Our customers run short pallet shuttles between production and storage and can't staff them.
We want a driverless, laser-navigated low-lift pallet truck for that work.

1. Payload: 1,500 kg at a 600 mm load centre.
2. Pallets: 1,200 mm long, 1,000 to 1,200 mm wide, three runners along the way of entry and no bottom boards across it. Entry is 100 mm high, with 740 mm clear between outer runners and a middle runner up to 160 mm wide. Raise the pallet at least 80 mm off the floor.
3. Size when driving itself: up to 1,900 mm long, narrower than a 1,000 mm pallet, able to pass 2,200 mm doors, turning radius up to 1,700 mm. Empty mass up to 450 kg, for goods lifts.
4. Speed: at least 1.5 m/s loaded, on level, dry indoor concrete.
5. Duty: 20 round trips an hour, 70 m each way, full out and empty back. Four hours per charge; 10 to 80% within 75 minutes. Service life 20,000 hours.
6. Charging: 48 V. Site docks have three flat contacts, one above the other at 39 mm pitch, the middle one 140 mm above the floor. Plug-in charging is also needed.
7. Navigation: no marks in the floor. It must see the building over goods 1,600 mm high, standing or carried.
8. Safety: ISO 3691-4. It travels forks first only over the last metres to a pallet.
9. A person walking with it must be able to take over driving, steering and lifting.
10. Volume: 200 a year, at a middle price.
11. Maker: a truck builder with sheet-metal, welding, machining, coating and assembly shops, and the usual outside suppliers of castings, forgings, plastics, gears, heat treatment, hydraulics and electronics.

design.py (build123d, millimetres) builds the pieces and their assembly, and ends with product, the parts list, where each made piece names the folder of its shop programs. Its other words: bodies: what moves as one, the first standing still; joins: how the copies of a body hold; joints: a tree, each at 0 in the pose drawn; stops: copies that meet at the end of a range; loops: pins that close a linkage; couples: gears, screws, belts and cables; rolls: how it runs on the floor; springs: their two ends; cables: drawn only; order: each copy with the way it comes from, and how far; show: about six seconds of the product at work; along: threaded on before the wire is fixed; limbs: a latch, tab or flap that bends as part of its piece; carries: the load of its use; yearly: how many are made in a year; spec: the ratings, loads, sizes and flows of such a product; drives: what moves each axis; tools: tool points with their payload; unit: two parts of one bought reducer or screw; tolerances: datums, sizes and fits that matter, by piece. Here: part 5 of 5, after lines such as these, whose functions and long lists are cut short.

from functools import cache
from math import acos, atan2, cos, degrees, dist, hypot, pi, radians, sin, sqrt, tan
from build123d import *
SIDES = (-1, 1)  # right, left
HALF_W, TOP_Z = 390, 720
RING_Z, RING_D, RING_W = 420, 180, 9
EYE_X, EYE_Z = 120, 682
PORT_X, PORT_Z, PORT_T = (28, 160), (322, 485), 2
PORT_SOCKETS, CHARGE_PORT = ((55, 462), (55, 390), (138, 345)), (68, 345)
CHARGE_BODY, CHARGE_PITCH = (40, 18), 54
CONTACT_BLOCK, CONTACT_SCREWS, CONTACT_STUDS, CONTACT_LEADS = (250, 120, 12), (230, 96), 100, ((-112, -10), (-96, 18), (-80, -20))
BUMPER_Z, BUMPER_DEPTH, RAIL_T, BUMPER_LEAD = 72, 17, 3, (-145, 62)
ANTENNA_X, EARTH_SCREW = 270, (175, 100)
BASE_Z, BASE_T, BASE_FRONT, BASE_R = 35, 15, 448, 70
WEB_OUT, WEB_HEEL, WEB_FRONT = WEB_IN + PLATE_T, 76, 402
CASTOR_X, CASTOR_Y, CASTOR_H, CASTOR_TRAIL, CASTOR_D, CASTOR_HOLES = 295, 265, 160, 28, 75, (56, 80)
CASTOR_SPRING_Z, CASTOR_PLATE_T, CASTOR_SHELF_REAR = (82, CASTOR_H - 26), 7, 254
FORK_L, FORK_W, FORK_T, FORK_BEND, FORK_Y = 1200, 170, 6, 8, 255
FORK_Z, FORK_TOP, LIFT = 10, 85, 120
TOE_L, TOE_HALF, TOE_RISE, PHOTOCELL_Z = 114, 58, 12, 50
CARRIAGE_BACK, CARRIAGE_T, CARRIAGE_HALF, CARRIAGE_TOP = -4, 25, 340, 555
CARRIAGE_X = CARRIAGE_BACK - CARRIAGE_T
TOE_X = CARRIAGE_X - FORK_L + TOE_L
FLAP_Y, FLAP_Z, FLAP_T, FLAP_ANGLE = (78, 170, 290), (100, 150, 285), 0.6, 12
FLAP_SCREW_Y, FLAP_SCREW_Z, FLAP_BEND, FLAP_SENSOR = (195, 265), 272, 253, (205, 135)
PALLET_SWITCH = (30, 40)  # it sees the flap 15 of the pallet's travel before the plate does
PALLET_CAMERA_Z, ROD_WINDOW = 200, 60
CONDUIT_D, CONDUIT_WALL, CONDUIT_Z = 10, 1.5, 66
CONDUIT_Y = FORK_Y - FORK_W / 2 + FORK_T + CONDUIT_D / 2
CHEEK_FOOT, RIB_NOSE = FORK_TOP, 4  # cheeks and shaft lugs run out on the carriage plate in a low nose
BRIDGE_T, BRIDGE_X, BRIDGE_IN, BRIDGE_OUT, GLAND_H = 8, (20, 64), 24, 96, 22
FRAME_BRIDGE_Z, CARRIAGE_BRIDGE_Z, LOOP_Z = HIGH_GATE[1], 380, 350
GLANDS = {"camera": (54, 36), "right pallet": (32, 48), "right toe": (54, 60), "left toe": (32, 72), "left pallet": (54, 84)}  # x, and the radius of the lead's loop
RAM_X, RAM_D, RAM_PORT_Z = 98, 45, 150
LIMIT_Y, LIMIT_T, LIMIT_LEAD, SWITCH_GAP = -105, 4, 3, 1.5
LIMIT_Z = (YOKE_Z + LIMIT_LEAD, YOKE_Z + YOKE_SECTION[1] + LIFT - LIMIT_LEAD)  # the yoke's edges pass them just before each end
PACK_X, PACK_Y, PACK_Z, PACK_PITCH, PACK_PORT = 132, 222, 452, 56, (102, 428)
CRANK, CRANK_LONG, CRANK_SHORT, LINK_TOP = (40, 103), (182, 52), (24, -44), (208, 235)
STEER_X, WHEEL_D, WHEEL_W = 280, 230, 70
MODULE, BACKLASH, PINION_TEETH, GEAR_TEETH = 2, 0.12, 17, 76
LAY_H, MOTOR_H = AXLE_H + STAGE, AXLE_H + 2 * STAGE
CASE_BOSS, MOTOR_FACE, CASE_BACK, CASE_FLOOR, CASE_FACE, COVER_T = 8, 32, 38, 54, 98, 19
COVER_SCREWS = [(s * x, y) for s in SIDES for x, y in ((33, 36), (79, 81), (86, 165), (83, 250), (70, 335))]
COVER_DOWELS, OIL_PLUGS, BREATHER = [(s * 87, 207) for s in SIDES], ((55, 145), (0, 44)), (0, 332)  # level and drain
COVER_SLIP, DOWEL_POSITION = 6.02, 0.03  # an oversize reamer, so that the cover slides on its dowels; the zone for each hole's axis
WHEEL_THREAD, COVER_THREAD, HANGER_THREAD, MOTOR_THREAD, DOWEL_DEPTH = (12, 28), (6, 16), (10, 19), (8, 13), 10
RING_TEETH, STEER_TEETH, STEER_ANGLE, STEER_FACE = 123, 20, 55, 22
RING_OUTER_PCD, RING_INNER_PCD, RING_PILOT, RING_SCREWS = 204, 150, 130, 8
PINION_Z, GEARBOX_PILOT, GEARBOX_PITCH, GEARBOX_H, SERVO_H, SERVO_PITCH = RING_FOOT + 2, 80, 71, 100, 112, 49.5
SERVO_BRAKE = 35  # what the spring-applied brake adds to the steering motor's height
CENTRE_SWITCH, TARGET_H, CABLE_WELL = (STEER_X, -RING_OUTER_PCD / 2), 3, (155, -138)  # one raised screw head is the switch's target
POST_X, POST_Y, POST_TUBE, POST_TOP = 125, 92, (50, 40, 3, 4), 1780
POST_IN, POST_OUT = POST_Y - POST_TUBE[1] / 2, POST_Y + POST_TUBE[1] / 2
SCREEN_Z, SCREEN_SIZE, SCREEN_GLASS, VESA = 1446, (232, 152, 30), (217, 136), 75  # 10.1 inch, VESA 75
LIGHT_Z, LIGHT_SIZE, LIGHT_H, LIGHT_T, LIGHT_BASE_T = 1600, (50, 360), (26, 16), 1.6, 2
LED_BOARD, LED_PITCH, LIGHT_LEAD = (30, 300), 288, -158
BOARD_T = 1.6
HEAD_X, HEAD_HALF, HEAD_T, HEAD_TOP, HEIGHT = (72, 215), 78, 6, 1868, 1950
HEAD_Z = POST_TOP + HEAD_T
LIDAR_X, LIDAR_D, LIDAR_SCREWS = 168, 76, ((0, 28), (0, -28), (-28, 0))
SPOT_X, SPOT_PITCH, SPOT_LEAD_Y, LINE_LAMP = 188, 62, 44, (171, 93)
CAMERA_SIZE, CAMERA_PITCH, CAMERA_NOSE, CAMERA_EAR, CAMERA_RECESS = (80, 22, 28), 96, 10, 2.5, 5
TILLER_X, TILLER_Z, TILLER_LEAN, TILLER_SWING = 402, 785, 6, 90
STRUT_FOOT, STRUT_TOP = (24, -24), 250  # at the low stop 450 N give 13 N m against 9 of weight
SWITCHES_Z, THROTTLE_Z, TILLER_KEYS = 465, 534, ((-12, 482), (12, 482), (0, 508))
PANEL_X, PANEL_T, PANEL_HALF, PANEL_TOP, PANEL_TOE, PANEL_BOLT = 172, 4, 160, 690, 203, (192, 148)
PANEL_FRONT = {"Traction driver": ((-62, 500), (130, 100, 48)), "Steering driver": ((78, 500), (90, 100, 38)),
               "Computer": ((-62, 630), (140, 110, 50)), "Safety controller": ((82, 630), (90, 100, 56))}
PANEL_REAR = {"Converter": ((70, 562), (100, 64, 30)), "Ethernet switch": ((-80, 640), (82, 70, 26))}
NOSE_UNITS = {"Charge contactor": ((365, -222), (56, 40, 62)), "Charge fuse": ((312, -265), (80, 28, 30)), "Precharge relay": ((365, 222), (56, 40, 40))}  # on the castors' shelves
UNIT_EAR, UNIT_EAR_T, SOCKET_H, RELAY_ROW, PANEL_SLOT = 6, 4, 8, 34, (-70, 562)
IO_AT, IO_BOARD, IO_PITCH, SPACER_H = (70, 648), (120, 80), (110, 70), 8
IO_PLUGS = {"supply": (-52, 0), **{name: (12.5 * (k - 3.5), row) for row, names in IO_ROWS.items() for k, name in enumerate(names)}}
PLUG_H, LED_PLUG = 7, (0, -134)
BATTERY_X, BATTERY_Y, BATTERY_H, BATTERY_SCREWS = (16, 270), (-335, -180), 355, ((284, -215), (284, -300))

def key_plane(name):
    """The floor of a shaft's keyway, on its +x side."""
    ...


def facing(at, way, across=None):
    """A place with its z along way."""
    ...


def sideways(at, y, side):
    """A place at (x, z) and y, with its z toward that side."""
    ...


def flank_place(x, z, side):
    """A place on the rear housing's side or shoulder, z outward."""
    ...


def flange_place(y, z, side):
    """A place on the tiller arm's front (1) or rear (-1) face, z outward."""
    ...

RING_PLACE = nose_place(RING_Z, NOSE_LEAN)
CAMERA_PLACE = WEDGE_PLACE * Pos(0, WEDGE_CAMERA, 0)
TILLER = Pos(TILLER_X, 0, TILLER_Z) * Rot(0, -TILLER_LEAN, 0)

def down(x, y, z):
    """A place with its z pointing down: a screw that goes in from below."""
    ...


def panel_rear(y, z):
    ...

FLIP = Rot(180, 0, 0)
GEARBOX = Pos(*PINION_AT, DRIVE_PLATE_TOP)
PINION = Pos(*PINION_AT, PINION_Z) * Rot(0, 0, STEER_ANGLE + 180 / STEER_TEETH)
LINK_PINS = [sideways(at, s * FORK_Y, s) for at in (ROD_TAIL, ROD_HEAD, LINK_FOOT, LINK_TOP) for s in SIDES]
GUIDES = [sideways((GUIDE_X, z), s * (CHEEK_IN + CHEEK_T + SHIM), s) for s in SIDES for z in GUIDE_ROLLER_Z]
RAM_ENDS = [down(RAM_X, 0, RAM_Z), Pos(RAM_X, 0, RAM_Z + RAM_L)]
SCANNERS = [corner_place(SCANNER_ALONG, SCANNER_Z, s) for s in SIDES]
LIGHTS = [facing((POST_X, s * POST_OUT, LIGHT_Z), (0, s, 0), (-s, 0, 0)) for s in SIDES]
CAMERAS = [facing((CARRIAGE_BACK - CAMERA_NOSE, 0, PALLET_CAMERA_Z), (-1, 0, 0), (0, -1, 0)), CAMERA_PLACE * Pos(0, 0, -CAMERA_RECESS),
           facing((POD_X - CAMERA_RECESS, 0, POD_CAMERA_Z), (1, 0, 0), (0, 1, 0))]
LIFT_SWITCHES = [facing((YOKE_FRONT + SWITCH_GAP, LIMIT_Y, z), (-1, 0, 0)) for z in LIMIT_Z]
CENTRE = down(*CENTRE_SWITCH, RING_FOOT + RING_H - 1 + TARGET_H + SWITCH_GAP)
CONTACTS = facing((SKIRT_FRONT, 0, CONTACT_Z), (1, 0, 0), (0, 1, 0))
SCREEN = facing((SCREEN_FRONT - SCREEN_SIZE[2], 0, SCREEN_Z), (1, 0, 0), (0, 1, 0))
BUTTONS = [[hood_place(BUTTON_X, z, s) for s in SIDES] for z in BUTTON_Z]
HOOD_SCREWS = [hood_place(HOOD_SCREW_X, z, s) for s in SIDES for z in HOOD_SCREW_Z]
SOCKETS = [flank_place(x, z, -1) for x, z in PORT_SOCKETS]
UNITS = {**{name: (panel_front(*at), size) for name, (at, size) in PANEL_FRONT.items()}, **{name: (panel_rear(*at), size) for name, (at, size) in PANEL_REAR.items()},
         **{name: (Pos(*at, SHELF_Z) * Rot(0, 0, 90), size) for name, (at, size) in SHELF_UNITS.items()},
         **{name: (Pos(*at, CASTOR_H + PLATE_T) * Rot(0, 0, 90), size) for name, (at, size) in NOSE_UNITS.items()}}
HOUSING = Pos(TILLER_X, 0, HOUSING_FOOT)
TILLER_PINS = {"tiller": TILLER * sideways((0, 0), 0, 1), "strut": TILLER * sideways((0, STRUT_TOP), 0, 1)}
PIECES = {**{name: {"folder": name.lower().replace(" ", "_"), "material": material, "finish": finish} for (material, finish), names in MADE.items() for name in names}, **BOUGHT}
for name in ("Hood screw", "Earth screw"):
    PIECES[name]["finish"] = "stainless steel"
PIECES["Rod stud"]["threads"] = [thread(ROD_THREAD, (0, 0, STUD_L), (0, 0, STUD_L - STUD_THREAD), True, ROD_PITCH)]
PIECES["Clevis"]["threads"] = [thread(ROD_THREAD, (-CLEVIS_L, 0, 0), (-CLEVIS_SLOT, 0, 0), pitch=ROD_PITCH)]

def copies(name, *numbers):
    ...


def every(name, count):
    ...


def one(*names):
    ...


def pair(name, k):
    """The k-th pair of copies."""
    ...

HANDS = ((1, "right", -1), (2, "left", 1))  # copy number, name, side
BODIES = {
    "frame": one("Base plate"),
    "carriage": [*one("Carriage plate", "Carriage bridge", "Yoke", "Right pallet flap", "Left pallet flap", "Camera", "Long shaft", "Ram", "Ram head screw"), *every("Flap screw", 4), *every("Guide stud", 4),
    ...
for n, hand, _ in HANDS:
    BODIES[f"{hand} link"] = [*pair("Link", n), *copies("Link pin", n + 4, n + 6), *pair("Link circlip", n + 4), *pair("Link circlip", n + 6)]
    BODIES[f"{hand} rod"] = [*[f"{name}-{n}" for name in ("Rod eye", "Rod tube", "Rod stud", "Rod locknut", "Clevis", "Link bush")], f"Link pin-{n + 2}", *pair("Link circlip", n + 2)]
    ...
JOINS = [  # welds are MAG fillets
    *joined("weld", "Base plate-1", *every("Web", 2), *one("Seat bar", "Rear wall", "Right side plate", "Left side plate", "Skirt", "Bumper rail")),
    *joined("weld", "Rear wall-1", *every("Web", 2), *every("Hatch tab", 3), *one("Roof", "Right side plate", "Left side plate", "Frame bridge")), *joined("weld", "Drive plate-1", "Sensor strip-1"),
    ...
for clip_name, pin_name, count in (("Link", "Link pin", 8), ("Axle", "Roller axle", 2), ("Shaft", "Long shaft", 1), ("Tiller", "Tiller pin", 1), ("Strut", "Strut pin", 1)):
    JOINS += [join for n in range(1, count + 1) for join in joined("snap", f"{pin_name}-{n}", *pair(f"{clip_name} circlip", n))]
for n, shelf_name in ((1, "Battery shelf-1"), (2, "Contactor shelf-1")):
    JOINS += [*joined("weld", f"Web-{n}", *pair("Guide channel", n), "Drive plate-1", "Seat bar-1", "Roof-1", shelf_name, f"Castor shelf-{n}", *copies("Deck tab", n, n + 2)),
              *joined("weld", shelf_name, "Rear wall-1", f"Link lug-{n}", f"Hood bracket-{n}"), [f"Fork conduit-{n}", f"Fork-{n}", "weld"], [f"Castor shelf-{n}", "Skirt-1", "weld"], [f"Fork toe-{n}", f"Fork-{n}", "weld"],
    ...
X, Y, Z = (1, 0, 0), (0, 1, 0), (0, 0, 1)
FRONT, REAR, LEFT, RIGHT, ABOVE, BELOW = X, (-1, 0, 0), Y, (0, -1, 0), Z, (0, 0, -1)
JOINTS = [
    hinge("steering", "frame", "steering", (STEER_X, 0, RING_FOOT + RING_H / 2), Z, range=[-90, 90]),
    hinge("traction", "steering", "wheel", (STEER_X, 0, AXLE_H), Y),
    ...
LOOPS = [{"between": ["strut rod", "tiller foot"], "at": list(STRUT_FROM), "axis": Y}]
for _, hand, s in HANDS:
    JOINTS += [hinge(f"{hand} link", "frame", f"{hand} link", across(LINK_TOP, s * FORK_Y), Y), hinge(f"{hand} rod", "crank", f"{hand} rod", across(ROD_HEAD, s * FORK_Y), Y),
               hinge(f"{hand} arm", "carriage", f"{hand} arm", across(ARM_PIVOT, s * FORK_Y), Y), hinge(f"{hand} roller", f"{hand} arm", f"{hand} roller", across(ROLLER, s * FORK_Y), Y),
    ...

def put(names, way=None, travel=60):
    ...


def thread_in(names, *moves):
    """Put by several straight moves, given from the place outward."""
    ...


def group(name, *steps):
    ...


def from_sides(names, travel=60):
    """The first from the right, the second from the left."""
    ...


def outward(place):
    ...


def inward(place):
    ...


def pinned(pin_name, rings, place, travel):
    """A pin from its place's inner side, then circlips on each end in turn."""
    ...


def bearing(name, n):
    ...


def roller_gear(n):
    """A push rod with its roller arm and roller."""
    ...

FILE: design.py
FRAME_STEPS = [
    put("Base plate-1"), put("Seat bar-1", ABOVE), *from_sides(every("Web", 2), 300), put(every("Guide channel", 4), REAR, 100),
    put("Drive plate-1", FRONT, 330), put("Sensor strip-1", REAR, 150),
    put(every("Deck tab", 4), ABOVE), put("Skirt-1", FRONT, 300), put(every("Castor shelf", 2), ABOVE, 600),
    group("right shelf", put("Battery shelf-1"), put("Link lug-1", BELOW), put("Hood bracket-1", RIGHT)), put("@right shelf", RIGHT, 260),
    group("left shelf", put("Contactor shelf-1"), put("Link lug-2", BELOW), put("Hood bracket-2", LEFT)), put("@left shelf", LEFT, 260),
    group("rear wall", put("Rear wall-1"), put([*every("Hatch tab", 3), "Frame bridge-1"], FRONT)), put("@rear wall", REAR, 100), put("Roof-1", ABOVE), *from_sides(one("Right side plate", "Left side plate"), 260), put("Bumper rail-1", FRONT, 460),
    *from_sides(pair("Link bush", 4), 160)]
FORK_STEPS = [
    put("Carriage plate-1"), put(every("Cheek", 2), FRONT), put("Yoke-1", FRONT, 100), put(every("Shaft lug", 2), FRONT), put(every("Fork", 2), REAR), put(every("Fork toe", 2), REAR),
    put(every("Fork conduit", 2), FRONT, 1200), put(every("Pivot boss", 4), BELOW), put("Carriage bridge-1", RIGHT), put(every("Gland", 5), BELOW, 30),
    put(every("Pallet switch", 2), REAR), put(every("Pallet switch nut", 2), FRONT, 150),
    *roller_gear(1), *roller_gear(2),
    group("crank", put("Crank tube-1"), *from_sides(every("Crank plate", 2)), *from_sides(every("Crank bush", 2)), put(copies("Link bush", 3, 4, 5, 6), RIGHT)),
    put("@crank", FRONT, 150), *pinned("Long shaft-1", every("Shaft circlip", 2), sideways(CRANK, 0, 1), 660),
    *[step for n in (3, 4) for step in pinned(f"Link pin-{n}", pair("Link circlip", n), LINK_PINS[n - 1], 70)],
    put(every("Link", 4), FRONT), *[step for n in (5, 6) for step in pinned(f"Link pin-{n}", pair("Link circlip", n), LINK_PINS[n - 1], 70)],
    *[step for n, place in enumerate(GUIDES, 1) for step in (put(f"Guide shim-{n}", outward(place)), put([f"Guide stud-{n}", f"Guide roller-{n}"], outward(place)), put(f"Guide nut-{n}", inward(place), 30))],
    put("Camera-1", FRONT, 150), put(every("Pallet camera screw", 2), FRONT, 150), put(one("Right pallet flap", "Left pallet flap"), REAR),
    put(every("Flap screw", 4), REAR), put(every("Photocell", 2), REAR),
    thread_in(every("Photocell nut", 2), (55, 0, 0), (0, 0, -70)), *from_sides(every("Reflector", 2))]
DRIVE_STEPS = [
    put("Gear case-1"), put(every("Cover dowel", 2), RIGHT), put(every("Hanger dowel", 2), ABOVE),
    group("wheel shaft", put("Wheel shaft-1"), put(bearing("Wheel", 1), LEFT, 80), put("Output key-1", ABOVE), put("Output gear-1", RIGHT, 80), put(bearing("Tail", 1), RIGHT)),
    group("layshaft", put("Layshaft-1"), put(bearing("Gear", 1), LEFT), put("Lay key-1", ABOVE), put("Lay gear-1", RIGHT), put(bearing("Gear", 2), RIGHT)),
    group("gear train", put("@wheel shaft"), put("@layshaft", ABOVE)), put("@gear train", RIGHT, 150),
    put("Gear cover-1", RIGHT), put(every("Cover screw", len(COVER_SCREWS)), RIGHT), put([*every("Oil plug", 2), "Breather-1"], RIGHT), put("Lip seal-1", LEFT),
    group("motor", put(one("Traction stator", "Traction rotor")), put("Motor key-1", ABOVE), put("Motor pinion-1", RIGHT), put("Motor circlip-1", RIGHT),
          put("Brake key-1", ABOVE), put(one("Brake body", "Brake disc"), LEFT), put("Brake circlip-1", LEFT), put(every("Brake screw", 3), LEFT), put("Motor encoder-1", LEFT), put(every("Encoder screw", 2), LEFT)),
    put("@motor", LEFT, 100), put(every("Motor screw", 4), LEFT, 180),
    thread_in("Wheel key-1", (0, 0, 15), (150, 0, 0)), put(one("Wheel centre", "Wheel tyre"), LEFT, 200), put("Wheel washer-1", LEFT), put("Wheel screw-1", LEFT),
    put("Turntable-1", ABOVE), put(every("Hanger screw", 4), ABOVE), put("Ring dowel-1", ABOVE), put(one("Slewing gear", "Slewing hub"), ABOVE), put("Target spacer-1", ABOVE),
    put(every("Turntable screw", RING_SCREWS), ABOVE)]
STEERING_STEPS = [
    put(one("Gearbox case", "Gearbox output", "Gearbox sun")), put("Steering key-1", outward(PINION * key_plane("steer").location)), put("Steering pinion-1", BELOW), put("Pinion washer-1", BELOW),
    put("Pinion screw-1", BELOW), put(one("Steering stator", "Steering rotor"), ABOVE), put(every("Servo screw", 4), ABOVE, 130 + SERVO_BRAKE)]
PANEL_STEPS = [
    put("Electrical panel-1"), put(every("Board standoff", 4), FRONT), put(one(*PANEL_FRONT), FRONT), put(every("Unit screw", 8), FRONT, 80), put(one(*PANEL_REAR), REAR),
    put(copies("Unit screw", 9, 10, 11, 12), REAR), put("IO board-1", REAR), put(every("Board screw", 4), REAR)]
POST_STEPS = [
    put("Post foot-1"), put(every("Post tube", 2), ABOVE), put("Foot wall-1", FRONT), put("Foot wall-2", REAR), put("Foot lid-1", ABOVE, 950), put("Head plate-1", ABOVE), put("Pod back-1", FRONT),
    group("pod", put("Camera pod-1"), put("Camera-3", REAR), put(pair("Camera screw", 2), REAR)), put("@pod", FRONT), put(every("Pod screw", 4), REAR, 160),
    put("Spot grommet-1", ABOVE), put(every("Cap pillar", 2), ABOVE), put(pair("Pillar screw", 1), BELOW), put(one("Lidar body", "Lidar optics"), ABOVE), put(every("Lidar screw", 3), BELOW),
    put("Head shell-1", ABOVE, 180), put(every("Shell screw", 4), ABOVE, 180),
    put(["Spot lamp-1", *every("Line lamp", 2)], BELOW), put([*every("Spot screw", 2), *every("Lamp screw", 2)], BELOW, 90),
    put("Lidar cap-1", ABOVE, 200), put(pair("Pillar screw", 2), ABOVE),
    put("Screen grommet-1", LEFT, 20), group("screen", put("Screen case-1"), put(one("Screen", "Screen glass"), FRONT), put(every("Screen screw", 4), REAR, 100)), put("@screen", FRONT, 100),
    put("Screen back-1", REAR), put(every("Back screw", 4), REAR), put(every("Case screw", 4), REAR),
    *from_sides(every("Light base", 2)), *from_sides(every("Light grommet", 2)), *from_sides(every("LED board", 2)),
    put(pair("Light screw", 1), RIGHT), put(pair("Light screw", 2), LEFT), *from_sides(every("Light diffuser", 2)),
    put(pair("Diffuser screw", 1), RIGHT), put(pair("Diffuser screw", 2), LEFT)]
HOOD_STEPS = [
    put("Hood-1"), put("Ring light-1", outward(RING_PLACE)), put("Camera holder-1", inward(CAMERA_PLACE), 280), put("Camera-2", inward(CAMERA_PLACE), 280), put(pair("Camera screw", 1), inward(CAMERA_PLACE), 280),
    *[step for k, name in enumerate(("Stop button", "Reset button", "Key switch")) for n, place in enumerate(BUTTONS[k], 1)
      for step in (put(f"{name}-{n}", outward(place)), thread_in(f"Panel nut-{2 * k + n}", Vector(inward(place)) * 35, (-150, 0, 0)))]]
TILLER_STEPS = [
    put("Deck-1"), put(every("Swivel stop", 2), ABOVE), put("Antenna-1", ABOVE), put("Panel nut-10", BELOW),
    group("tiller housing", put("Tiller housing-1"), put(bearing("Tiller", 1), BELOW), put(bearing("Tiller", 2), ABOVE)), put("@tiller housing", BELOW), put(every("Housing screw", 4), ABOVE),
    group("tiller foot", put("Tiller spindle-1"), put("Tiller disc-1", ABOVE), put(every("Tiller ear", 2), ABOVE), put("Spindle liner-1", ABOVE, 120),
          *from_sides(every("Tiller bush", 2)),
          put(one("Strut barrel", "Strut rod"), FRONT), put("Strut dowel-1", RIGHT, 80)),
    put("@tiller foot", ABOVE, 130), put("Spindle circlip-1", BELOW), put(one("Tiller encoder", "Encoder sleeve"), BELOW), put("Set screw-1", LEFT),
    put(every("Tiller encoder screw", 2), BELOW),
    group("tiller arm", put("Arm half-1"), put("Arm half-2", LEFT)), put("@tiller arm", outward(TILLER), 340),
    *pinned("Tiller pin-1", every("Tiller circlip", 2), TILLER_PINS["tiller"], 100), *pinned("Strut pin-1", every("Strut circlip", 2), TILLER_PINS["strut"], 100),
    group("tiller head", put("Rear head shell-1"), put(one("Switch unit", "Butterfly", "Belly button"), Plane(TILLER).x_dir, 90), put("Front head shell-1", Plane(TILLER).x_dir),
          put(every("Grip screw", 4), Plane(TILLER).x_dir)),
    put("@tiller head", outward(TILLER), 120), *[put(copies("Neck screw", *range(n, n + 4)), outward(TILLER * flange_place(0, 0, s))) for n, s in zip((1, 5), SIDES)]]
ORDER = [
    *FRAME_STEPS, put(copies("Gland", *range(6, 11)), BELOW, 30),
    thread_in("Speaker-1", (0, 0, 5), (400, 0, 0)), *[thread_in(name, (0, 0, 20), (400, 0, 0)) for name in pair("Shelf screw", 4)],
    put(one("Pump block", "Pump motor", "Oil tank"), FRONT, 400), put(every("Pack screw", 2), RIGHT, 40), thread_in("Hose elbow-1", (0, -35, 0), (0, 0, 100), (400, 0, 0)),
    group("forks", *FORK_STEPS), thread_in("@forks", (0, 0, -75), (-260, 0, 0)),
    *[step for n in (7, 8) for step in (put(f"Link pin-{n}", outward(LINK_PINS[n - 1]), 180),
                                        *[put(clip_name, way(LINK_PINS[n - 1]), 12) for clip_name, way in zip(pair("Link circlip", n), (inward, outward))])],
    group("ram", put(one("Ram barrel", "Ram")), *[put([f"Ball washer-{n}", f"Ball seat-{n}"], outward(end)) for n, end in enumerate(RAM_ENDS, 1)]), thread_in("@ram", (180, 0, 0), (0, 0, -350)),
    put("Ram buffer-1", BELOW), put("Ram foot screw-1", BELOW, 80), *[thread_in(name, (0, 0, 130), (400, 0, 0)) for name in ("Ram buffer-2", "Ram head screw-1")],
    put(every("Lift switch", 2), FRONT, 320), put(pair("Switch nut", 1), FRONT, 320),
    put([*one("Contact block"), *every("Contact bar", 3)], FRONT), put(every("Contact screw", 4), REAR, 40), put("Skirt grommet-1", REAR, 20), put("Earth screw-1", FRONT), put("Contact edge-1", FRONT, 480),
    *[step for n, place in enumerate(SCANNERS, 1) for step in (put([f"Scanner body-{n}", f"Scanner optics-{n}"], outward(place), 100), put(pair("Scanner screw", n), inward(place), 40))],
    put("Port plate-1", RIGHT), put("Charge socket-1", RIGHT), put(every("Port screw", 2), RIGHT),
    *[step for n, place in enumerate(SOCKETS, 1) for step in (put(f"Service socket-{n}", outward(place)), put(f"Panel nut-{n + 6}", inward(place), 30))],
    *[step for n, _, s in HANDS for step in (put(f"Eye bolt-{n}", outward(flank_place(EYE_X, EYE_Z, s))), put(f"Eye nut-{n}", inward(flank_place(EYE_X, EYE_Z, s)), 22))],
    *[put([f"Castor {part}-{n}" for part in ("plate", "fork", "arm", "spring", "wheel")], BELOW, 180) for n in (1, 2)], put(every("Castor screw", 8), BELOW, 180),
    group("drive unit", *DRIVE_STEPS), put("@drive unit", BELOW, 450), put(every("Ring screw", RING_SCREWS), ABOVE, 320),
    group("post", *POST_STEPS), put("@post", ABOVE), put(every("Post screw", 4), BELOW, 40),
    put("Centre switch-1", ABOVE, 320), put("Switch nut-3", ABOVE, 320),
    group("steering gear", *STEERING_STEPS), thread_in("@steering gear", (0, 0, 55), (150, 0, 0)), put(every("Gearbox screw", 4), ABOVE, 40),
    group("panel", *PANEL_STEPS), thread_in("@panel", (0, 0, 9), (65, 0, 0), (0, 0, 300)), thread_in(every("Panel bolt", 2), (0, 0, 25), (50, 0, 0), (0, 0, 330)),
    put(one("Main contactor", "Pump contactor", "Fuse holder", *NOSE_UNITS), ABOVE, 560), put([*every("Shelf screw", 6), *copies("Shelf screw", *range(9, 15))], ABOVE, 560),
    put("Battery-1", FRONT, 460), put(every("Battery screw", 2), ABOVE, 450),
    group("tiller", *TILLER_STEPS), put("@tiller", ABOVE, 130), put(every("Deck screw", 4), ABOVE),
    group("hood", *HOOD_STEPS), put("@hood", FRONT, 300), *[put(pair(name, n), outward(HOOD_SCREWS[2 * n - 1])) for name in ("Hood washer", "Hood screw") for n in (1, 2)],
    put("Hatch-1", REAR), put(every("Hatch screw", 3), REAR)]


def lead(d, finish, start, *way):
    """A cable from one port through corners to another, bent at 3.3 diameters. At a body's name it hangs free, and goes on along that body."""
    runs = [["frame"]]
    for item in (*start, *way[:-1], *reversed(way[-1])):
        runs.append([item]) if isinstance(item, str) else runs[-1].append(Vector(item))
    through = []
    for body, *corners in runs:
        ways = [(b - a).normalized() for a, b in zip(corners, corners[1:])]
        through.append((body, corners[0], ways[0]))
        for corner, before, after in zip(corners[1:], ways, ways[1:]):
            reach = 3.3 * d * tan(radians(before.get_angle(after)) / 2)
            through += [(body, corner - before * reach, before), (body, corner + after * reach, after)] if reach > 0.1 else []
        through.append((body, corners[-1], ways[-1]))
    return {"d": d, "finish": finish, "through": [[body, [round(c, 1) for c in point], [round(c, 3) for c in heading]] for body, point, heading in through]}


def port(place, run):
    """Where a cable leaves, along the place's z, and its first corner."""
    return place.position, (place * Pos(0, 0, run)).position


def plug(name, along, run, row=0):
    place, size = UNITS[name]
    return port(place * Pos(along, row, size[2] + SOCKET_H), run)


def io_plug(name, run):
    return port(panel_rear(*IO_AT) * Pos(*IO_PLUGS[name], SPACER_H + BOARD_T + PLUG_H), run)


def battery(y, z, run):
    return port(facing((BATTERY_X[1] + 6, y, z), FRONT), run)


def charge_port(along, run):
    return port(facing((CHARGE_PORT[0] + along, -364, CHARGE_PORT[1] + CHARGE_BODY[1] / 2), ABOVE), run)


def tail(place, depth, run):
    """The port on the back of a device."""
    return port(place * FLIP * Pos(0, 0, depth), run)


def up_post(x, y, z):
    return (x, y, PANEL_TOP), (x, y, z)


def to_forks(name, z):
    """Over at z and down through the frame's gland, round a loop that hangs across the truck, up through the carriage's gland, and over to the plate's back.
    The loops lie one inside the other. The lift only rolls them up by half its stroke, at a bend of 7 diameters or more."""
    x, y = GLANDS[name]
    over = CARRIAGE_BRIDGE_Z + BRIDGE_T + 22
    return (x, -y, z), (x, -y, LOOP_Z + LIFT / 2), "carriage", (x, y, LOOP_Z), (x, y, over), (PLATE_RUN, y, over), (PLATE_RUN, y, LOOP_Z)


def down_plate(name, z):
    """Past the camera and down to z, tied to the carriage plate."""
    y = GLANDS[name][1] + 12
    return (PLATE_RUN, y, PALLET_CAMERA_Z + 80), (PLATE_RUN, y, z)


RED_LEAD, BLACK_LEAD, ORANGE_LEAD, GREY_LEAD, GREEN_LEAD, YELLOW_LEAD = (f"{colour} rubber" for colour in ("red", "black", "orange", "grey", "green", "yellow"))
SLOT_Z, OVER_PANEL, HEAD_RUN, PLATE_RUN = PANEL_SLOT[1], PANEL_TOP + 8, HEAD_Z + 18, CARRIAGE_BACK + 5
UNDER_CHEEK, PALLET_PORT_Z = CHEEK_FOOT - 13, FLAP_SENSOR[1] - PALLET_SWITCH[0] / 2
POWER_CABLES = [
    lead(7, RED_LEAD, battery(-203, 488, 26), (302, 230, 488), plug("Fuse holder", -20, 50)),
    lead(7, RED_LEAD, plug("Fuse holder", 20, 75), plug("Main contactor", 14, 43)),
    lead(7, RED_LEAD, plug("Main contactor", -14, 130), (293, 208, 500), plug("Traction driver", 37, 62)),
    lead(7, RED_LEAD, plug("Main contactor", 0, 65), plug("Pump contactor", -14, 65)),
    lead(7, RED_LEAD, plug("Pump contactor", 14, 110), port(facing((PACK_X + 50, PACK_Y + 13, PACK_Z + 108), FRONT), 40)),
    lead(7, BLACK_LEAD, port(facing((PACK_X + 50, PACK_Y - 13, PACK_Z + 108), FRONT), 128), (310, -36, 560), plug("Traction driver", 26, 79)),
    lead(7, BLACK_LEAD, battery(-215, 475, 44), plug("Traction driver", 15, 89)),
    lead(6, BLACK_LEAD, plug("Traction driver", 48, 24), plug("Steering driver", -30, 34)),
    lead(6, BLACK_LEAD, battery(-290, 488, 30), (306, -290, SLOT_Z), (306, -98, SLOT_Z), (104, -98, SLOT_Z), plug("Converter", 36, 30)),
    *[lead(4, RED_LEAD, plug("Precharge relay", along, 205 + 8 * k), plug("Main contactor", terminal, 53 + 8 * k, -4)) for k, (along, terminal) in enumerate(((14, 21), (-8, -7)))],
    lead(4, GREY_LEAD, tail(BUTTONS[2][0], 26, 16), (296, -268, 535), battery(-268, 494, 20))]
CHARGE_CABLES = [
    lead(7, RED_LEAD, tail(CONTACTS * Pos(CONTACT_LEADS[0]), 8, 24), (411, CONTACT_LEADS[0][0], 268), (411, -208, 268), plug("Charge contactor", 14, 28)),
    lead(7, RED_LEAD, plug("Charge contactor", -14, 28), plug("Charge fuse", 20, 60)),
    lead(7, RED_LEAD, plug("Charge fuse", -20, 150), (322, -285, 400), battery(-285, 442, 46)),
    lead(7, BLACK_LEAD, tail(CONTACTS * Pos(CONTACT_LEADS[1]), 8, 24), (411, CONTACT_LEADS[1][0], 300), (411, -200, 300), (330, -222, 330), battery(-222, 442, 54)),
    lead(4, GREY_LEAD, tail(CONTACTS * Pos(CONTACT_LEADS[2]), 8, 15), (420, CONTACT_LEADS[2][0], 283), (420, -205, 283), plug("Charge contactor", 4, 43, -3)),
    lead(4, GREY_LEAD, plug("Charge contactor", -4, 40, 3), (330, -238, 330), battery(-238, 442, 54)),
    lead(7, RED_LEAD, charge_port(14, 26), (306, -348, 380), (335, -300, 360), (335, -257, 310), plug("Charge fuse", 8, 40)),
    lead(7, BLACK_LEAD, charge_port(5, 66), (312, -348, 420), battery(-300, 455, 36)),
    lead(4, GREY_LEAD, charge_port(-12, 80), (300, -346, 434), battery(-310, 470, 24))]
DRIVE_CABLES = [
    *[lead(7, ORANGE_LEAD, plug("Traction driver", 8 * k - 2, 49 - 8 * k), (STEER_X - 8 * k, 8 * k, 500), (STEER_X - 8 * k, 8 * k, 470), "steering",
           port(facing((STEER_X + 30, 15 + 8 * k, MOTOR_H + 66), ABOVE), 8)) for k in (-1, 0, 1)],
    lead(4, GREY_LEAD, plug("Traction driver", -20, 18), (260, -60, 560), plug("Safety controller", -10, 28, RELAY_ROW)),
    lead(4, YELLOW_LEAD, plug("Safety controller", 13, 24, RELAY_ROW), (295, 75, 555), (265, 4, 505), (265, 4, 480), "steering", (242, 25, 385), (242, 25, 363),
         port(facing((STEER_X - 38, 110, MOTOR_H + 40), ABOVE), 22)),
    lead(5, GREEN_LEAD, plug("Traction driver", -28, 27), (258, -4, 500), (258, -4, 480), "steering", (231, 10, 385), (231, 10, 360), (231, 135, 360),
         port(facing((STEER_X - 4, 135, MOTOR_H + 27), ABOVE), 32)),
    *[lead(d, colour, plug("Steering driver", along, run), port(GEARBOX * facing((-36, 0, GEARBOX_H + z), REAR), 105 - run))
      for d, colour, along, run, z in ((6, ORANGE_LEAD, 30, 64, SERVO_H - 44), (5, GREEN_LEAD, 20, 54, SERVO_H - 12))],
    lead(4, GREY_LEAD, plug("Steering driver", -18, 28), (249, 60, 462), tail(CENTRE, 30, 15.5)),
    lead(12, BLACK_LEAD, port(sideways((RAM_X, RAM_PORT_Z), 45, 1), 104), port(down(PACK_PORT[0], WEB_OUT - 26, PACK_PORT[1] - 24), 60))]

CONTROL_CABLES = [
    lead(5, BLACK_LEAD, plug("Converter", 26, 20), (114, -38, SLOT_Z), (255, -38, SLOT_Z), plug("Computer", 24, 22)),
    lead(5, BLACK_LEAD, plug("Converter", 16, 37), (97, -14, SLOT_Z), (260, -14, SLOT_Z), (260, 50, SLOT_Z), plug("Safety controller", -32, 21, -3)),
    lead(5, BLACK_LEAD, plug("Converter", 4, 22), (112, 66, 604), (112, -50, 604), plug("Ethernet switch", -30, 26)),
    lead(5, BLACK_LEAD, plug("Converter", -30, 20), io_plug("supply", 40)),
    lead(5, BLACK_LEAD, plug("Converter", -8, 28), (106, -46, SLOT_Z), (268, -46, SLOT_Z), plug("Traction driver", -12, 36, 4)),
    lead(5, BLACK_LEAD, plug("Converter", -18, 44), (90, -20, SLOT_Z + 5), (270, -20, SLOT_Z + 5), plug("Steering driver", -12, 44, 4)),
    lead(5, GREEN_LEAD, plug("Ethernet switch", -22, 20), (118, -58, SLOT_Z), (252, -58, SLOT_Z), plug("Computer", 4, 19)),
    lead(4, GREY_LEAD, io_plug("CAN", 26), (128, -26, SLOT_Z), (248, -26, SLOT_Z), plug("Computer", 34, 15)),
    lead(4, GREY_LEAD, plug("Computer", -38, 16), plug("Traction driver", -38, 18)),
    lead(4, GREY_LEAD, plug("Computer", 44, 36), plug("Steering driver", -6, 48)),
    lead(4, GREY_LEAD, plug("Computer", 52, 24), plug("Safety controller", -32, 18, 3)),
    lead(4, GREY_LEAD, plug("Computer", -52, 62), battery(-250, 488, 19)),
    lead(4, BLACK_LEAD, plug("Computer", 14, 37), port(down(ANTENNA_X, 0, TOP_Z - 26), 30)),
    *[lead(4, GREY_LEAD, tail(place, 26 - PORT_T, 16 + 5 * k), (290 + 6 * k, -345, max(z, 400)), (290 + 6 * k, -300, 535), plug("Computer", -46 + 8 * k, 57 + 6 * k, -4))
      for k, (place, (_, z)) in enumerate(zip(SOCKETS, PORT_SOCKETS))]]
SAFETY_CABLES = [
    lead(4, YELLOW_LEAD, plug("Safety controller", -24, 40, -3), plug("Traction driver", -46, 48)),
    lead(4, YELLOW_LEAD, plug("Safety controller", 4, 16, -3), plug("Steering driver", 8, 34)),
    lead(4, YELLOW_LEAD, plug("Safety controller", 12, 22, -3), (261, 200, 580), plug("Main contactor", -20, 30, -4)),
    lead(4, YELLOW_LEAD, plug("Safety controller", 22, 28, RELAY_ROW), (268, 150, 610), (290, 205, 590), (365, 200, 400), plug("Precharge relay", -18, 60, -3)),
    lead(5, YELLOW_LEAD, plug("Safety controller", -20, 52, RELAY_ROW), (292, 24, 560), (292, 24, 480), "steering", (320, 30, 385), (326, 34, 360), (326, 135, 360),
         port(facing((STEER_X + 4, 135, MOTOR_H + 27), ABOVE), 32)),
    lead(5, YELLOW_LEAD, plug("Safety controller", 4, 36, RELAY_ROW), port(GEARBOX * facing((-36, -5, GEARBOX_H + SERVO_H - 8), REAR), 20)),
    *[lead(4, YELLOW_LEAD, tail(place, 26, 16), (275 + 6 * k, s * 190, 654 - 14 * k), plug("Safety controller", 20 * s + 6 * k, 36 + 6 * k, 3))
      for k, row in enumerate(BUTTONS) for s, place in zip(SIDES, row) if place is not BUTTONS[2][0]],
    *[lead(5, YELLOW_LEAD, tail(place, 12, 17), (331, s * 310, 440), (318, s * 285, 520), (300, s * 200, 590), plug("Safety controller", 18 * s + 10, 61, -3)) for s, place in zip(SIDES, SCANNERS)],
    lead(4, YELLOW_LEAD, port(facing((BASE_FRONT + RAIL_T, *BUMPER_LEAD), REAR), 31), (420, BUMPER_LEAD[0], 455), (330, BUMPER_LEAD[0], 540), plug("Safety controller", -16, 70, -3)),
    lead(5, GREY_LEAD, port(HOUSING * facing((-38, 0, -13), REAR), 60), plug("Safety controller", 0, 65, 3)),
    lead(6, GREY_LEAD, plug("Safety controller", 20, 50, -3), (330, 30, 580), (TILLER_X - 12, 0, 580), (TILLER_X - 12, 0, 604), "tiller foot", (TILLER_X, 0, 624), (TILLER_X, 0, 738), (TILLER_X - 24, 0, 762), "tiller",
         *[(TILLER * Pos(x, 0, z)).position for x, z in ((-28, 110), (-18, STRUT_TOP), (-12, 283), (-12, 340))], port(TILLER * down(0, 0, SWITCHES_Z), 40))]
SENSOR_CABLES = [
    lead(5, GREEN_LEAD, plug("Ethernet switch", 5, 20), *up_post(118, -85, HEAD_RUN), (121, -38, HEAD_RUN), (86, -38, HEAD_RUN + 12), port(facing((LIDAR_X - 46, 0, HEAD_Z + 40), REAR), 36)),
    lead(5, GREEN_LEAD, plug("Ethernet switch", 12, 18), *up_post(120, -90, HEAD_RUN - 4), (140, -46, HEAD_RUN - 4), (186, -45, HEAD_RUN + 8), tail(CAMERAS[2] * Pos(-33, 0), CAMERA_SIZE[2], 18)),
    lead(5, GREEN_LEAD, plug("Ethernet switch", 30, 20), (118, -110, SLOT_Z), (340, -110, SLOT_Z), tail(CAMERAS[1] * Pos(-28, 0), CAMERA_SIZE[2], 36)),
    lead(5, GREEN_LEAD, plug("Ethernet switch", -10, 34), *to_forks("camera", 640), port(facing((PLATE_RUN, 30, PALLET_CAMERA_Z + CAMERA_SIZE[1] / 2), ABOVE), 40)),
    lead(6, BLACK_LEAD, plug("Computer", -8, 22), (255, -70, OVER_PANEL), (128, -96, OVER_PANEL), (128, -96, SCREEN_Z), tail(SCREEN, 8, 44)),
    *[lead(4, GREY_LEAD, io_plug(f"{hand} pallet", 62), *to_forks(f"{hand} pallet", 610 + 12 * s), *down_plate(f"{hand} pallet", UNDER_CHEEK),
           port(down(CARRIAGE_BACK + 12, s * FLAP_SENSOR[0], PALLET_PORT_Z), PALLET_PORT_Z - UNDER_CHEEK)) for _, hand, s in HANDS],
    *[lead(4, GREY_LEAD, io_plug(f"{hand} toe", 62), *to_forks(f"{hand} toe", 610 + 4 * s), *down_plate(f"{hand} toe", CONDUIT_Z),
           (12, s * CONDUIT_Y, CONDUIT_Z), (TOE_X - 8, s * CONDUIT_Y, CONDUIT_Z), port(facing((TOE_X - TOE_L + 50, s * FORK_Y, PHOTOCELL_Z), FRONT), 20)) for _, hand, s in HANDS],
    lead(3, GREY_LEAD, tail(LIFT_SWITCHES[1], 30, 10), (167.5, LIMIT_Y, 515), (124, 0, 515), io_plug("lift top", 31)),
    lead(3, GREY_LEAD, tail(LIFT_SWITCHES[0], 30, 10), (167.5, CABLE_WELL[1], LIMIT_Z[0]), (*CABLE_WELL, 400), (*CABLE_WELL, 522), (129, 0, 522), io_plug("lift foot", 26))]
OUTPUT_CABLES = [
    *[lead(3, BLACK_LEAD, io_plug(f"{hand} bar", 22), *up_post(132, s * 86, LIGHT_Z + LIGHT_LEAD - 30), (POST_X, s * 86, LIGHT_Z + LIGHT_LEAD), (POST_X, s * (POST_OUT + 21), LIGHT_Z + LIGHT_LEAD),
           port(place * Pos(*LED_PLUG, LIGHT_BASE_T + BOARD_T + PLUG_H), 10.4)) for (_, hand, s), place in zip(HANDS, LIGHTS)],
    *[lead(3, BLACK_LEAD, io_plug(f"{hand} line", 29), *up_post(125, s * 99, HEAD_Z + 12), port(Pos(LINE_LAMP[0], s * LINE_LAMP[1], HEAD_Z), 12)) for _, hand, s in HANDS],
    lead(3, BLACK_LEAD, io_plug("spot", 34), *up_post(120, 88, HEAD_Z + 14), (SPOT_X, SPOT_LEAD_Y, HEAD_Z + 14), port(sideways((SPOT_X, POST_TOP - 44), 26, 1), SPOT_LEAD_Y - 26)),
    lead(3, BLACK_LEAD, io_plug("ring", 14), (140, 76, OVER_PANEL + 2), (310, 50, OVER_PANEL), (350, 30, 540), tail(RING_PLACE * Pos(0, (RING_D - RING_W) / 2), 0, 30)),
    lead(4, BLACK_LEAD, io_plug("valve", 30), (124, 12, OVER_PANEL), (275, 30, OVER_PANEL), plug("Safety controller", -30, 30, RELAY_ROW)),
    lead(4, YELLOW_LEAD, plug("Safety controller", 31, 16, RELAY_ROW), (252, 200, 650), (200, 292, 545), port(facing((PACK_X + 18, PACK_Y + 70, PACK_Z - 12), FRONT), 50)),
    lead(4, BLACK_LEAD, io_plug("pump", 38), (116, 140, 650), (116, 205, 650), (232, 215, 630), (232, 300, 500), plug("Pump contactor", 2, 40, -4)),
    lead(4, BLACK_LEAD, io_plug("speaker", 18), (136, 145, 635), (136, 200, 635), (45, 215, 620), (45, 290, 520), plug("Speaker", 0, 60))]
CABLES = [*POWER_CABLES, *CHARGE_CABLES, *DRIVE_CABLES, *CONTROL_CABLES, *SAFETY_CABLES, *SENSOR_CABLES, *OUTPUT_CABLES]

TRACTION_RATIO, STEERING_RATIO = (GEAR_TEETH / PINION_TEETH) ** 2, 35 * RING_TEETH / STEER_TEETH

product = {
    "name": "Autonomous pallet truck",
    "yearly": 200,
    "pieces": PIECES,
    "bodies": BODIES,
    "joins": JOINS,
    # The cover's dowels line up the bearings' seats, so their holes are placed closely. The hanger's are reamed through turntable and case, which stay a pair.
    "tolerances": {**{name: {"features": [{"at": [x, y, z], "size": "H7", "position": DOWEL_POSITION} for x, y in COVER_DOWELS]}
                      for name, z in (("Gear case", CASE_FACE - DOWEL_DEPTH / 2), ("Gear cover", COVER_T / 2))},
                   "together": [["Turntable", "Gear case"]]},
    "joints": JOINTS,
    "loops": LOOPS,
    "springs": [{"copy": f"Castor spring-{n}", **{end: [f"{hand} {body}", [CASTOR_X - CASTOR_TRAIL, s * CASTOR_Y, z]] for end, body, z in zip(("from", "to"), ("castor arm", "castor"), CASTOR_SPRING_Z)}}
                for n, hand, s in HANDS],
    "stops": [*[{"joint": "lift", "at": end, "between": one("Ram", "Ram barrel")} for end in (0, LIFT)],
              *[{"joint": "tiller swivel", "at": end, "between": ["Tiller disc-1", f"Swivel stop-{n}"]} for n, end in ((1, 90), (2, -90))],
              *[{"joint": "tiller tilt", "at": end, "between": one("Arm half", "Tiller ear")} for end in (0, TILLER_SWING)]],
    "couples": [{"follows": "layshaft", "drive": "traction", "ratio": -GEAR_TEETH / PINION_TEETH, "between": one("Layshaft", "Output gear")},
                {"follows": "traction rotor", "drive": "layshaft", "ratio": -GEAR_TEETH / PINION_TEETH, "between": one("Motor pinion", "Lay gear")},
                {"follows": "steering pinion", "drive": "steering", "ratio": -RING_TEETH / STEER_TEETH, "between": one("Steering pinion", "Slewing gear")},
                {"follows": "steering rotor", "drive": "steering pinion", "ratio": 35, "between": one("Gearbox sun", "Gearbox output"), "unit": True}],
    "limbs": [{"name": f"{hand} flap", "of": f"{hand.title()} pallet flap-1", "box": [[-70, -CARRIAGE_HALF, 0], [5, CARRIAGE_HALF, FLAP_BEND]], "at": [CARRIAGE_X, s * FLAP_SENSOR[0], FLAP_BEND],
               "axis": RIGHT, "range": [0, FLAP_ANGLE - 0.5]} for _, hand, s in HANDS],
    "drives": [{"joint": "traction", "by": one("Traction stator", "Traction rotor"), "rated": round(5 * TRACTION_RATIO * 0.95), "peak": 200, "speed": round(3000 * 6 / TRACTION_RATIO), "brake": True},
               {"joint": "steering", "by": one("Steering stator", "Steering rotor"), "rated": round(1.27 * STEERING_RATIO * 0.85), "peak": 460, "speed": round(3000 * 6 / STEERING_RATIO), "brake": True},
               {"joint": "lift", "by": one("Ram barrel", "Ram"), "rated": 19000, "peak": 22000, "speed": 31, "brake": True}],  # 12 and 14 MPa; the brake is the power pack's check valve
    "rolls": {"along": X, "driven_by": "traction",
              "wheels": [["traction", "Wheel tyre-1"], *[wheel for n, hand, _ in HANDS for wheel in ([f"{hand} roller", f"Load roller-{n}"], [f"{hand} castor wheel", f"Castor wheel-{n}"])]]},
    "tools": [{"on": "Fork-1", "at": [CARRIAGE_X - 600, 0, FORK_TOP], "payload_kg": 1500}],
    "carries": [{"on": every("Fork", 2), "newtons": 14700}],
    # 48 V, 100 A peak, in 10 mm2: battery > 80 A fuse > main contactor > traction driver > steering driver, and > pump contactor > pump motor. Neither pole is on the frame.
    # The precharge relay lies across the main contactor, and fills the drivers' capacitors before that closes. The right key switch wakes the battery.
    # Charging at 30 A, in 10 mm2 and contacts rated 50 A: contact plate > charge contactor > 63 A fuse > battery, and socket > the same fuse. Only the dock's pilot bar feeds that contactor's coil,
    # so the bars are dead while the socket charges. The battery's port is dead until either pilot is made. Both chargers are set to 30 A (0.75 C), and the port opens above 40 A.
    # 24 V, 10 A: battery's fused auxiliary socket > converter > computer, safety controller, Ethernet switch, IO board, and both drivers, for their logic, encoders and brakes.
    # The IO board makes its own 5 V.
    # Traction driver: motor (three orange leads), brake (grey, and yellow beyond the safety controller), encoder (green), all through the slewing ring.
    # Steering driver: motor (orange), encoder (green), centre switch (grey). Its brake's cores run in the yellow leads, by way of the safety controller.
    # Safety controller, in yellow: from both stop buttons, reset buttons, the left key switch (mode), scanners, the contact edge, and the second channels of both motors' encoders;
    # to both drivers' torque-off inputs and the coils of main contactor and precharge relay. Both cores of each brake and of the lowering valve's lead pass its force-guided relays.
    # So a stop cuts traction, steering, pump and lowering, and drops both brakes. It picks the scanners' fields by speed and steering angle, and allows 0.3 m/s forks first.
    # In grey: tiller encoder, and tiller switches through the hollow spindle.
    # Ethernet switch, in green: lidar, three cameras, computer. Computer: screen, antenna, service sockets, and CAN to drivers, battery, safety controller and IO board.
    # IO board: inputs from both lift switches; outputs to pump contactor, lowering valve, speaker, light bars, ring light, spot and line lamps. There is no fan.
    "cables": CABLES,
    "order": ORDER,
    "show": [{"light": True, "seconds": 0.3}, {"move": {"traction": -450}, "seconds": 1.5}, {"move": {"lift": LIFT}, "seconds": 1.2}, {"move": {"traction": 0}, "seconds": 1.5},
             {"move": {"steering": 60, "tiller swivel": 60, "tiller tilt": 45, "throttle": 25}, "seconds": 1},
             {"move": {"steering": 0, "tiller swivel": 0, "tiller tilt": 0, "throttle": 0, "lift": 0}, "seconds": 1.2}],
    "spec": {"size": [1697, 820, HEIGHT], "grams": 401000, "volts": 48, "run_hours": 4},
}
